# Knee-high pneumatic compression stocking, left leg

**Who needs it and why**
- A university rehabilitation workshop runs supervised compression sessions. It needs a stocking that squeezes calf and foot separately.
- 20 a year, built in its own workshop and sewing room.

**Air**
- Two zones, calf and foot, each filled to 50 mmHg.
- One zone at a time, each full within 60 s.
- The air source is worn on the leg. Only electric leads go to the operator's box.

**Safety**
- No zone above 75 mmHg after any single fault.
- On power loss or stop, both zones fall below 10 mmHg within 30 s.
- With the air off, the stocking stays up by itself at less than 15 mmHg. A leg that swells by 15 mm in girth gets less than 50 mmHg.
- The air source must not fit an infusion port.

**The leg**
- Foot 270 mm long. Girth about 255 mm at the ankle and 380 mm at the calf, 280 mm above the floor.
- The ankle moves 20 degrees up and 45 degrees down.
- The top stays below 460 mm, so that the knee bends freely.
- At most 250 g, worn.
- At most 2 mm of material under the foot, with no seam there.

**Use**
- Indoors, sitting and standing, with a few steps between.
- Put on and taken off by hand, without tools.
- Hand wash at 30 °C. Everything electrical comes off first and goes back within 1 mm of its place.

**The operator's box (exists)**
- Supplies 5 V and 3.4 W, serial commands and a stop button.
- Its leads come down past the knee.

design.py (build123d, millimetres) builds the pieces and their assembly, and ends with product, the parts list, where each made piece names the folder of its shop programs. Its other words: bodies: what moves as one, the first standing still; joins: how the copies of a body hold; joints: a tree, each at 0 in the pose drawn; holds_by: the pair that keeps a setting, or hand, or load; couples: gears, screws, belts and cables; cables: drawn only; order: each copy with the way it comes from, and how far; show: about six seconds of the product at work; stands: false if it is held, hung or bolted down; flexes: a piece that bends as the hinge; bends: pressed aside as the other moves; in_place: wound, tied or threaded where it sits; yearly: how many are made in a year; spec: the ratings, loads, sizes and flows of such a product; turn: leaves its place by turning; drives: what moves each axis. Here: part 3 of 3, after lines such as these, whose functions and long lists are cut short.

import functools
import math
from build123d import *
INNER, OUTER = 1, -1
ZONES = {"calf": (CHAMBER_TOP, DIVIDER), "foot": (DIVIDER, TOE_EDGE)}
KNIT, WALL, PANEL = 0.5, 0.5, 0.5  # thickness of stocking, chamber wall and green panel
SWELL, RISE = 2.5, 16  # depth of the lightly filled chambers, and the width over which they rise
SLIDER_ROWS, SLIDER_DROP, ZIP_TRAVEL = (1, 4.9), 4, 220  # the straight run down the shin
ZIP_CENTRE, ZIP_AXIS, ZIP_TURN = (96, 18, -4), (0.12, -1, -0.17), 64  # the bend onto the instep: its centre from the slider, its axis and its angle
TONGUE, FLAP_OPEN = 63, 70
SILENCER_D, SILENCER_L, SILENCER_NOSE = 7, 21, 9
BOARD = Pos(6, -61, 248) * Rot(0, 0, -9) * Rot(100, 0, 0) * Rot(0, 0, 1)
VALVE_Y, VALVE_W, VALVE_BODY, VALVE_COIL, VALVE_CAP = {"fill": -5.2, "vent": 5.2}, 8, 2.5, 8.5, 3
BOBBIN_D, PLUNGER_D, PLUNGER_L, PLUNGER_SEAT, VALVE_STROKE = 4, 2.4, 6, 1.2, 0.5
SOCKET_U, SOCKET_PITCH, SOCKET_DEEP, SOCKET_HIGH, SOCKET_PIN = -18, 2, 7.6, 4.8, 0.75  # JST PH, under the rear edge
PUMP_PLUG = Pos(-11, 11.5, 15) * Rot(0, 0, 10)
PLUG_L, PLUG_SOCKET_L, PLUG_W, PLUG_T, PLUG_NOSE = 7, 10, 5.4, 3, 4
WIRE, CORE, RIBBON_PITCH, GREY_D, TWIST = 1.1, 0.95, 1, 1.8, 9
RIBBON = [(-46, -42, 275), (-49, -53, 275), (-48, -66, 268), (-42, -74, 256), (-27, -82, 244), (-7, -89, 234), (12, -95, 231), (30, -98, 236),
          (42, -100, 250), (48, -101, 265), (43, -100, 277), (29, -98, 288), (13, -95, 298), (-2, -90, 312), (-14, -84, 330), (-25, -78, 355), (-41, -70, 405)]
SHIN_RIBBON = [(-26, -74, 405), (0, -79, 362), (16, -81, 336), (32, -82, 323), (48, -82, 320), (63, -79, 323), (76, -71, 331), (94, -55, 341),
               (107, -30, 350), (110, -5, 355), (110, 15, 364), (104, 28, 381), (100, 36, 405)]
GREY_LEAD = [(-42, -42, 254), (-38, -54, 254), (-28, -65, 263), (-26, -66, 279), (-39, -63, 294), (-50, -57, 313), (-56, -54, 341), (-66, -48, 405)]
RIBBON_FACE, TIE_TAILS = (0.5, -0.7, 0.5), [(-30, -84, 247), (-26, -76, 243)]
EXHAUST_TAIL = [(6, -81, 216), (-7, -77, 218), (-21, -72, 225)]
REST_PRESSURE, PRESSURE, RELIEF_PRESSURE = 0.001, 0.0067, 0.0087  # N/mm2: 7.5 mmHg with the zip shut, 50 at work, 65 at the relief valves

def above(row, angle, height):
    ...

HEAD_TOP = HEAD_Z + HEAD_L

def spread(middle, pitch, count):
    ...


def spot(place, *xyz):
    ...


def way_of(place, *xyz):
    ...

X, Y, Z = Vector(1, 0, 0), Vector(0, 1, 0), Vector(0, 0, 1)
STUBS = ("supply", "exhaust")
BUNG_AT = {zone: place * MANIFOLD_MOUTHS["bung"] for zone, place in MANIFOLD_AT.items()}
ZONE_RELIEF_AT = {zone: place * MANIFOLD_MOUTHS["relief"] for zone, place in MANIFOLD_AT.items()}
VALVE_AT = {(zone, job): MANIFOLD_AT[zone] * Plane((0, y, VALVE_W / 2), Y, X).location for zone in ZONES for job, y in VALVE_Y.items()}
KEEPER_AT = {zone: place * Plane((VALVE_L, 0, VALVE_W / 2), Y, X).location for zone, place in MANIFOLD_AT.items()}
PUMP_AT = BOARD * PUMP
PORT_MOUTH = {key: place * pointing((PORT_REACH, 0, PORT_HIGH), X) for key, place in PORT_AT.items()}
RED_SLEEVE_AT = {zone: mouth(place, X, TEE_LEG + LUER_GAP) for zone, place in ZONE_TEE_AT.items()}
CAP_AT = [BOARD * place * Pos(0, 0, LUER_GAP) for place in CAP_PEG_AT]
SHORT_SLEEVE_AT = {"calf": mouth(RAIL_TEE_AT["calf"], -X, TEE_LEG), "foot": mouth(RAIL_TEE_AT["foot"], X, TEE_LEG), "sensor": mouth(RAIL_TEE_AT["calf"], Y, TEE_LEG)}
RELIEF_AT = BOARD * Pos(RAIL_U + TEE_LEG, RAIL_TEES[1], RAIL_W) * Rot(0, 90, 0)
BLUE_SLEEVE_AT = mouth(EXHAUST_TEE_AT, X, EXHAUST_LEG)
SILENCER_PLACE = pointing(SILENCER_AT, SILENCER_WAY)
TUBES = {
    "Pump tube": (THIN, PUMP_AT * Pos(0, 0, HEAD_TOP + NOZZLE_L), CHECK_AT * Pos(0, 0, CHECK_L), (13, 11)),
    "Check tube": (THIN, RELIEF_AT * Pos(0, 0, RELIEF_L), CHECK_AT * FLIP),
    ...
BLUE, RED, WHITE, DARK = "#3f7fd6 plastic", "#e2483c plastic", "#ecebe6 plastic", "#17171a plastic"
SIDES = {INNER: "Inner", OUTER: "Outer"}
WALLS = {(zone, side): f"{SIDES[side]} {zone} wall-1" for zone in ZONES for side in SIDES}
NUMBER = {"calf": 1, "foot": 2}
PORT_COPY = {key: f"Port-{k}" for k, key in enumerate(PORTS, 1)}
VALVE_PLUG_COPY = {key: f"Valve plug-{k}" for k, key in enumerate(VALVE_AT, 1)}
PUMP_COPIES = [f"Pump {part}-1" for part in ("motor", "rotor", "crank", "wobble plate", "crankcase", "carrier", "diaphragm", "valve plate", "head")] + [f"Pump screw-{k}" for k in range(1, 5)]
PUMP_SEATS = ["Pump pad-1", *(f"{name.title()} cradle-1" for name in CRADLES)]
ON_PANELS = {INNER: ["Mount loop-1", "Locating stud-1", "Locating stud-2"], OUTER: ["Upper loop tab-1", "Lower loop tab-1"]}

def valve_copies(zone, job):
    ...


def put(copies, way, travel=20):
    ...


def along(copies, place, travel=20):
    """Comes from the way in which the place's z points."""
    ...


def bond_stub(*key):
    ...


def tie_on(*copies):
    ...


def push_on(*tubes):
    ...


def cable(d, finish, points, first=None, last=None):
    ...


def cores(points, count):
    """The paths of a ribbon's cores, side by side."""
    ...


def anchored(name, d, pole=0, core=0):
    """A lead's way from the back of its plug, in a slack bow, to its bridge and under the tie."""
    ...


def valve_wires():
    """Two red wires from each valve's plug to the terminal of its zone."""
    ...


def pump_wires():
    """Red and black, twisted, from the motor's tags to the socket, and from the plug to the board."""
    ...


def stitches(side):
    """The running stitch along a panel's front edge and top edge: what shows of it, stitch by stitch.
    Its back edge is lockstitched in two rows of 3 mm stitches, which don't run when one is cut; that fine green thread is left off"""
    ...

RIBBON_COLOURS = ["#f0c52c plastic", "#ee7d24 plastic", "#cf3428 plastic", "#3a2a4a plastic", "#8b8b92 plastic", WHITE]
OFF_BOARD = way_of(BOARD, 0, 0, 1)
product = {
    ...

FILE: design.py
    # Electrics. The supply and the stop button are in the operator's box, which is no part of the garment; the leads end on their way to it
    #   +5V, 0.68 A at most, from the box by the six-core ribbon (J1), with two returns, a serial pair and the programming line. All of it passes the resettable
    #   fuse F1 (holds 0.75 A); controller U1 and sensor U2 take 20 mA.
    #   VDRIVE, 5 V, 0.66 A at most: from +5V out along the two-core grey lead (J2) to the stop button and back. The button cuts all five drives;
    #   the fill valves then shut and the vent valves open, so both zones empty.
    #   Pump, 0.25 A: its own resettable fuse F2 (holds 0.35 A, trips at 0.7), Q1 with D1, red and black pair from J5 by the in-line plug to the motor's tags.
    #   Starting or stalled it would draw up to 0.94 A; U1 reads its current at shunt R1 and cuts Q1 off at 0.26 A.
    #   Calf fill and vent valve, 0.1 A each: Q2, Q3 with D2, D3, red wires from terminal J3. Foot fill and vent valve: Q4, Q5 with D4, D5, from terminal J4.
    #   Ribbon and grey lead are tied to the saddle, with slack toward their plugs, which stay in; the daily disconnect is at the box.
    #   U2 reads the supply line, and through an open fill valve each zone in turn, with the pump stopped. Each zone has a relief valve of its own, which needs no current.
    "cables": [
        *(cable(CORE, finish, [*anchored("tether", CORE, pole, core), *path], way_of(BOARD, -1, 0, 0))
          for finish, pole, core, path in zip(RIBBON_COLOURS, *(spread(0, pitch, len(RIBBON_COLOURS)) for pitch in (SOCKET_PITCH, RIBBON_PITCH)), cores(RIBBON, len(RIBBON_COLOURS)))),
        *(cable(CORE, finish, path) for finish, path in zip(RIBBON_COLOURS, cores(SHIN_RIBBON, 3))),
        cable(GREY_D, "#a9a9ad plastic", [*anchored("stop", GREY_D), *GREY_LEAD], way_of(BOARD, -1, 0, 0)),
        *(cable(1, WHITE, [spot(BOARD * PUMP_PLUG, 2 - PLUG_SOCKET_L, y, PLUG_T), end]) for y, end in zip((1, -2), TIE_TAILS)),  # the tails of the tie on the pump's lead; its loop is left off
        cable(1, WHITE, EXHAUST_TAIL),  # the tail of the tie on the exhaust tee; its loop is left off
        *valve_wires(), *pump_wires(), *stitches(INNER), *stitches(OUTER),
    ],
    "order": [
        {"put": ["Inner stocking side-1", "Outer stocking side-1"]},
        put("Back strip-1", -X, 80), put("Sole-1", -Z, 50), put("Tread-1", -Z, 30),
        {"group": "front", "steps": [
            {"put": ["Front strip-1"]}, put(["Zip tape-1", "Zip coil-1", "Zip stop-1", "Zip slider-1", "Zip pull-1"], (-2, 0.8, -1)), put("Zip guard-1", (-2, 0.5, -1))]},
        put("@front", (2, 0, 1), 100), put("Toe cap-1", (1, 0, 2), 40),
        *(step for side, name in SIDES.items() for step in (
            {"group": f"{name.lower()} chambers", "steps": [
                {"put": [f"{name} panel-1"]}, *(put(copy, OFF_BOARD if side == INNER else (1, 1, 0), 40) for copy in ON_PANELS[side]),
                *({"put": [PORT_COPY[zone, side]], "in_place": "threaded"} for zone in ZONES),  # the soft elbow is bent through its hole
                *(put(WALLS[zone, side], Y * side, 70) for zone in ZONES)]},
            put(f"@{name.lower()} chambers", Y * -side, 90))),
        put("Hook strip-1", (1, 1, 0), 40),

        {"group": "pack", "steps": [
            {"put": ["Board-1"]},
            put(["Terminal-1", "Terminal-2", "Pressure sensor-1"], OFF_BOARD), put(["Tether socket-1", "Stop socket-1"], -OFF_BOARD),
            *(put(copy, OFF_BOARD) for copy in PUMP_SEATS), put(PUMP_COPIES, OFF_BOARD, 30), *tie_on("Pump tie-1"),
            *(step for zone, k in NUMBER.items() for step in (
                {"group": f"{zone} valves", "steps": [
                    {"put": [f"Manifold-{k}"]}, along(f"Bung-{k}", BUNG_AT[zone]), *(bond_stub(zone, name) for name in STUBS), along(f"Zone relief valve-{k}", ZONE_RELIEF_AT[zone]),
                    *(along(valve_copies(zone, job), VALVE_AT[zone, job]) for job in VALVE_Y), along(f"Keeper-{k}", KEEPER_AT[zone]), along(f"Keeper screw-{k}", KEEPER_AT[zone], 25),
                    along([VALVE_PLUG_COPY[zone, job] for job in VALVE_Y], KEEPER_AT[zone], 8)]},
                put(f"@{zone} valves", OFF_BOARD), put(f"Manifold screw-{k}", -OFF_BOARD))),
            {"group": "supply line", "steps": [
                {"put": ["Tee-1"]}, along("Short sleeve-1", SHORT_SLEEVE_AT["calf"]), bond_stub("calf", "short"), along("Short sleeve-3", SHORT_SLEEVE_AT["sensor"]), bond_stub("sensor", "short"),
                along("Sensor tube-1", SHORT_SLEEVE_AT["sensor"]), along("Rail tube-1", TUBES["Rail tube"][1]), along("Tee-2", TUBES["Rail tube"][1]),
                along("Short sleeve-2", SHORT_SLEEVE_AT["foot"]), bond_stub("foot", "short"),
                along("Relief valve-1", RELIEF_AT), along("Check tube-1", RELIEF_AT), along("Check valve-1", RELIEF_AT)]},
            put("@supply line", way_of(BOARD, -1, 0, 0), 60), *tie_on("Tee tie-1", "Tee tie-2"),
            {"group": "saddle", "steps": [{"put": ["Saddle-1"]}, put("Mount hook-1", -OFF_BOARD), along(["Wash cap-1", "Wash cap-2"], CAP_AT[0], 10)]},
            put("@saddle", -OFF_BOARD), put([f"Board screw-{k}" for k in range(1, 5)], OFF_BOARD),
            *push_on("Pump tube", "Calf supply tube", "Foot supply tube"),
            put("Foot exhaust tube-1", OFF_BOARD), put("Exhaust tee-1", OFF_BOARD), along("Blue sleeve-1", BLUE_SLEEVE_AT), bond_stub("calf", "blue"), *push_on("Calf exhaust tube"),
            put(["Pump plug-1", "Pump socket-1"], OFF_BOARD), put(["Tether plug-1", "Stop plug-1"], way_of(BOARD, -1, 0, 0)), *tie_on("Lead tie-1", "Lead tie-2")]},
        put("@pack", OFF_BOARD, 60),
        *(step for zone, k in NUMBER.items() for step in (
            along(f"Zone tee-{k}", PORT_MOUTH[zone, INNER], 7), along(f"Red sleeve-{k}", RED_SLEEVE_AT[zone], 7), along(f"Joiner-{k}", PORT_MOUTH[zone, OUTER], 10),
            *push_on(f"{zone.title()} cross tube", f"{zone.title()} feed tube"))),
        *push_on("Hanging tube"), along("Silencer-1", SILENCER_PLACE, 8),
    ],
    "show": [
        {"move": {"flap": FLAP_OPEN}, "seconds": 0.3},
        {"move": {"zip.slide": ZIP_TRAVEL}, "seconds": 0.5},
        {"move": {"zip.turn": ZIP_TURN}, "seconds": 0.3},
        {"move": {"zip.turn": 0}, "seconds": 0.3},
        {"move": {"zip.slide": 0}, "seconds": 0.5},
        {"move": {"flap": 0}, "seconds": 0.3},
        {"move": {"foot fill": VALVE_STROKE}, "seconds": 0.2},
        {"move": {"pump": 1440, "inner foot": 2, "outer foot": 2}, "seconds": 1.3, "steady": True},
        {"move": {"foot fill": 0, "calf fill": VALVE_STROKE}, "seconds": 0.2},
        {"move": {"pump": 2880, "inner calf": 3, "outer calf": 3}, "seconds": 1.3, "steady": True},
        {"move": {"calf fill": 0, "calf vent": VALVE_STROKE, "foot vent": VALVE_STROKE}, "seconds": 0.3},
        {"move": {"inner calf": 0, "outer calf": 0, "inner foot": 0, "outer foot": 0}, "seconds": 1.1},
    ],
    "stands": False,  # it is worn: the leg holds the stocking
    "spec": {
        "grams": 210,
        "volts": 5, "watts": 3.4,
        "flows": [flow for zone, place in (("calf", (3, -100)), ("foot", (8, -90))) for chamber in [above(*place, KNIT + WALL + SWELL / 2)] for flow in (
            {"of": "air", "bar": 10 * PRESSURE, "in": spot(PUMP_AT, 0, 0, HEAD_TOP), "out": chamber, "open": {f"{zone} fill": VALVE_STROKE}, "shut": {f"{zone} fill": 0}, "bore": 0.8},
            {"of": "air", "bar": 10 * PRESSURE, "in": chamber, "out": spot(SILENCER_PLACE, 0, 0, SILENCER_L), "open": {f"{zone} vent": VALVE_STROKE}, "shut": {f"{zone} vent": 0}, "bore": 0.8})],
    },
}
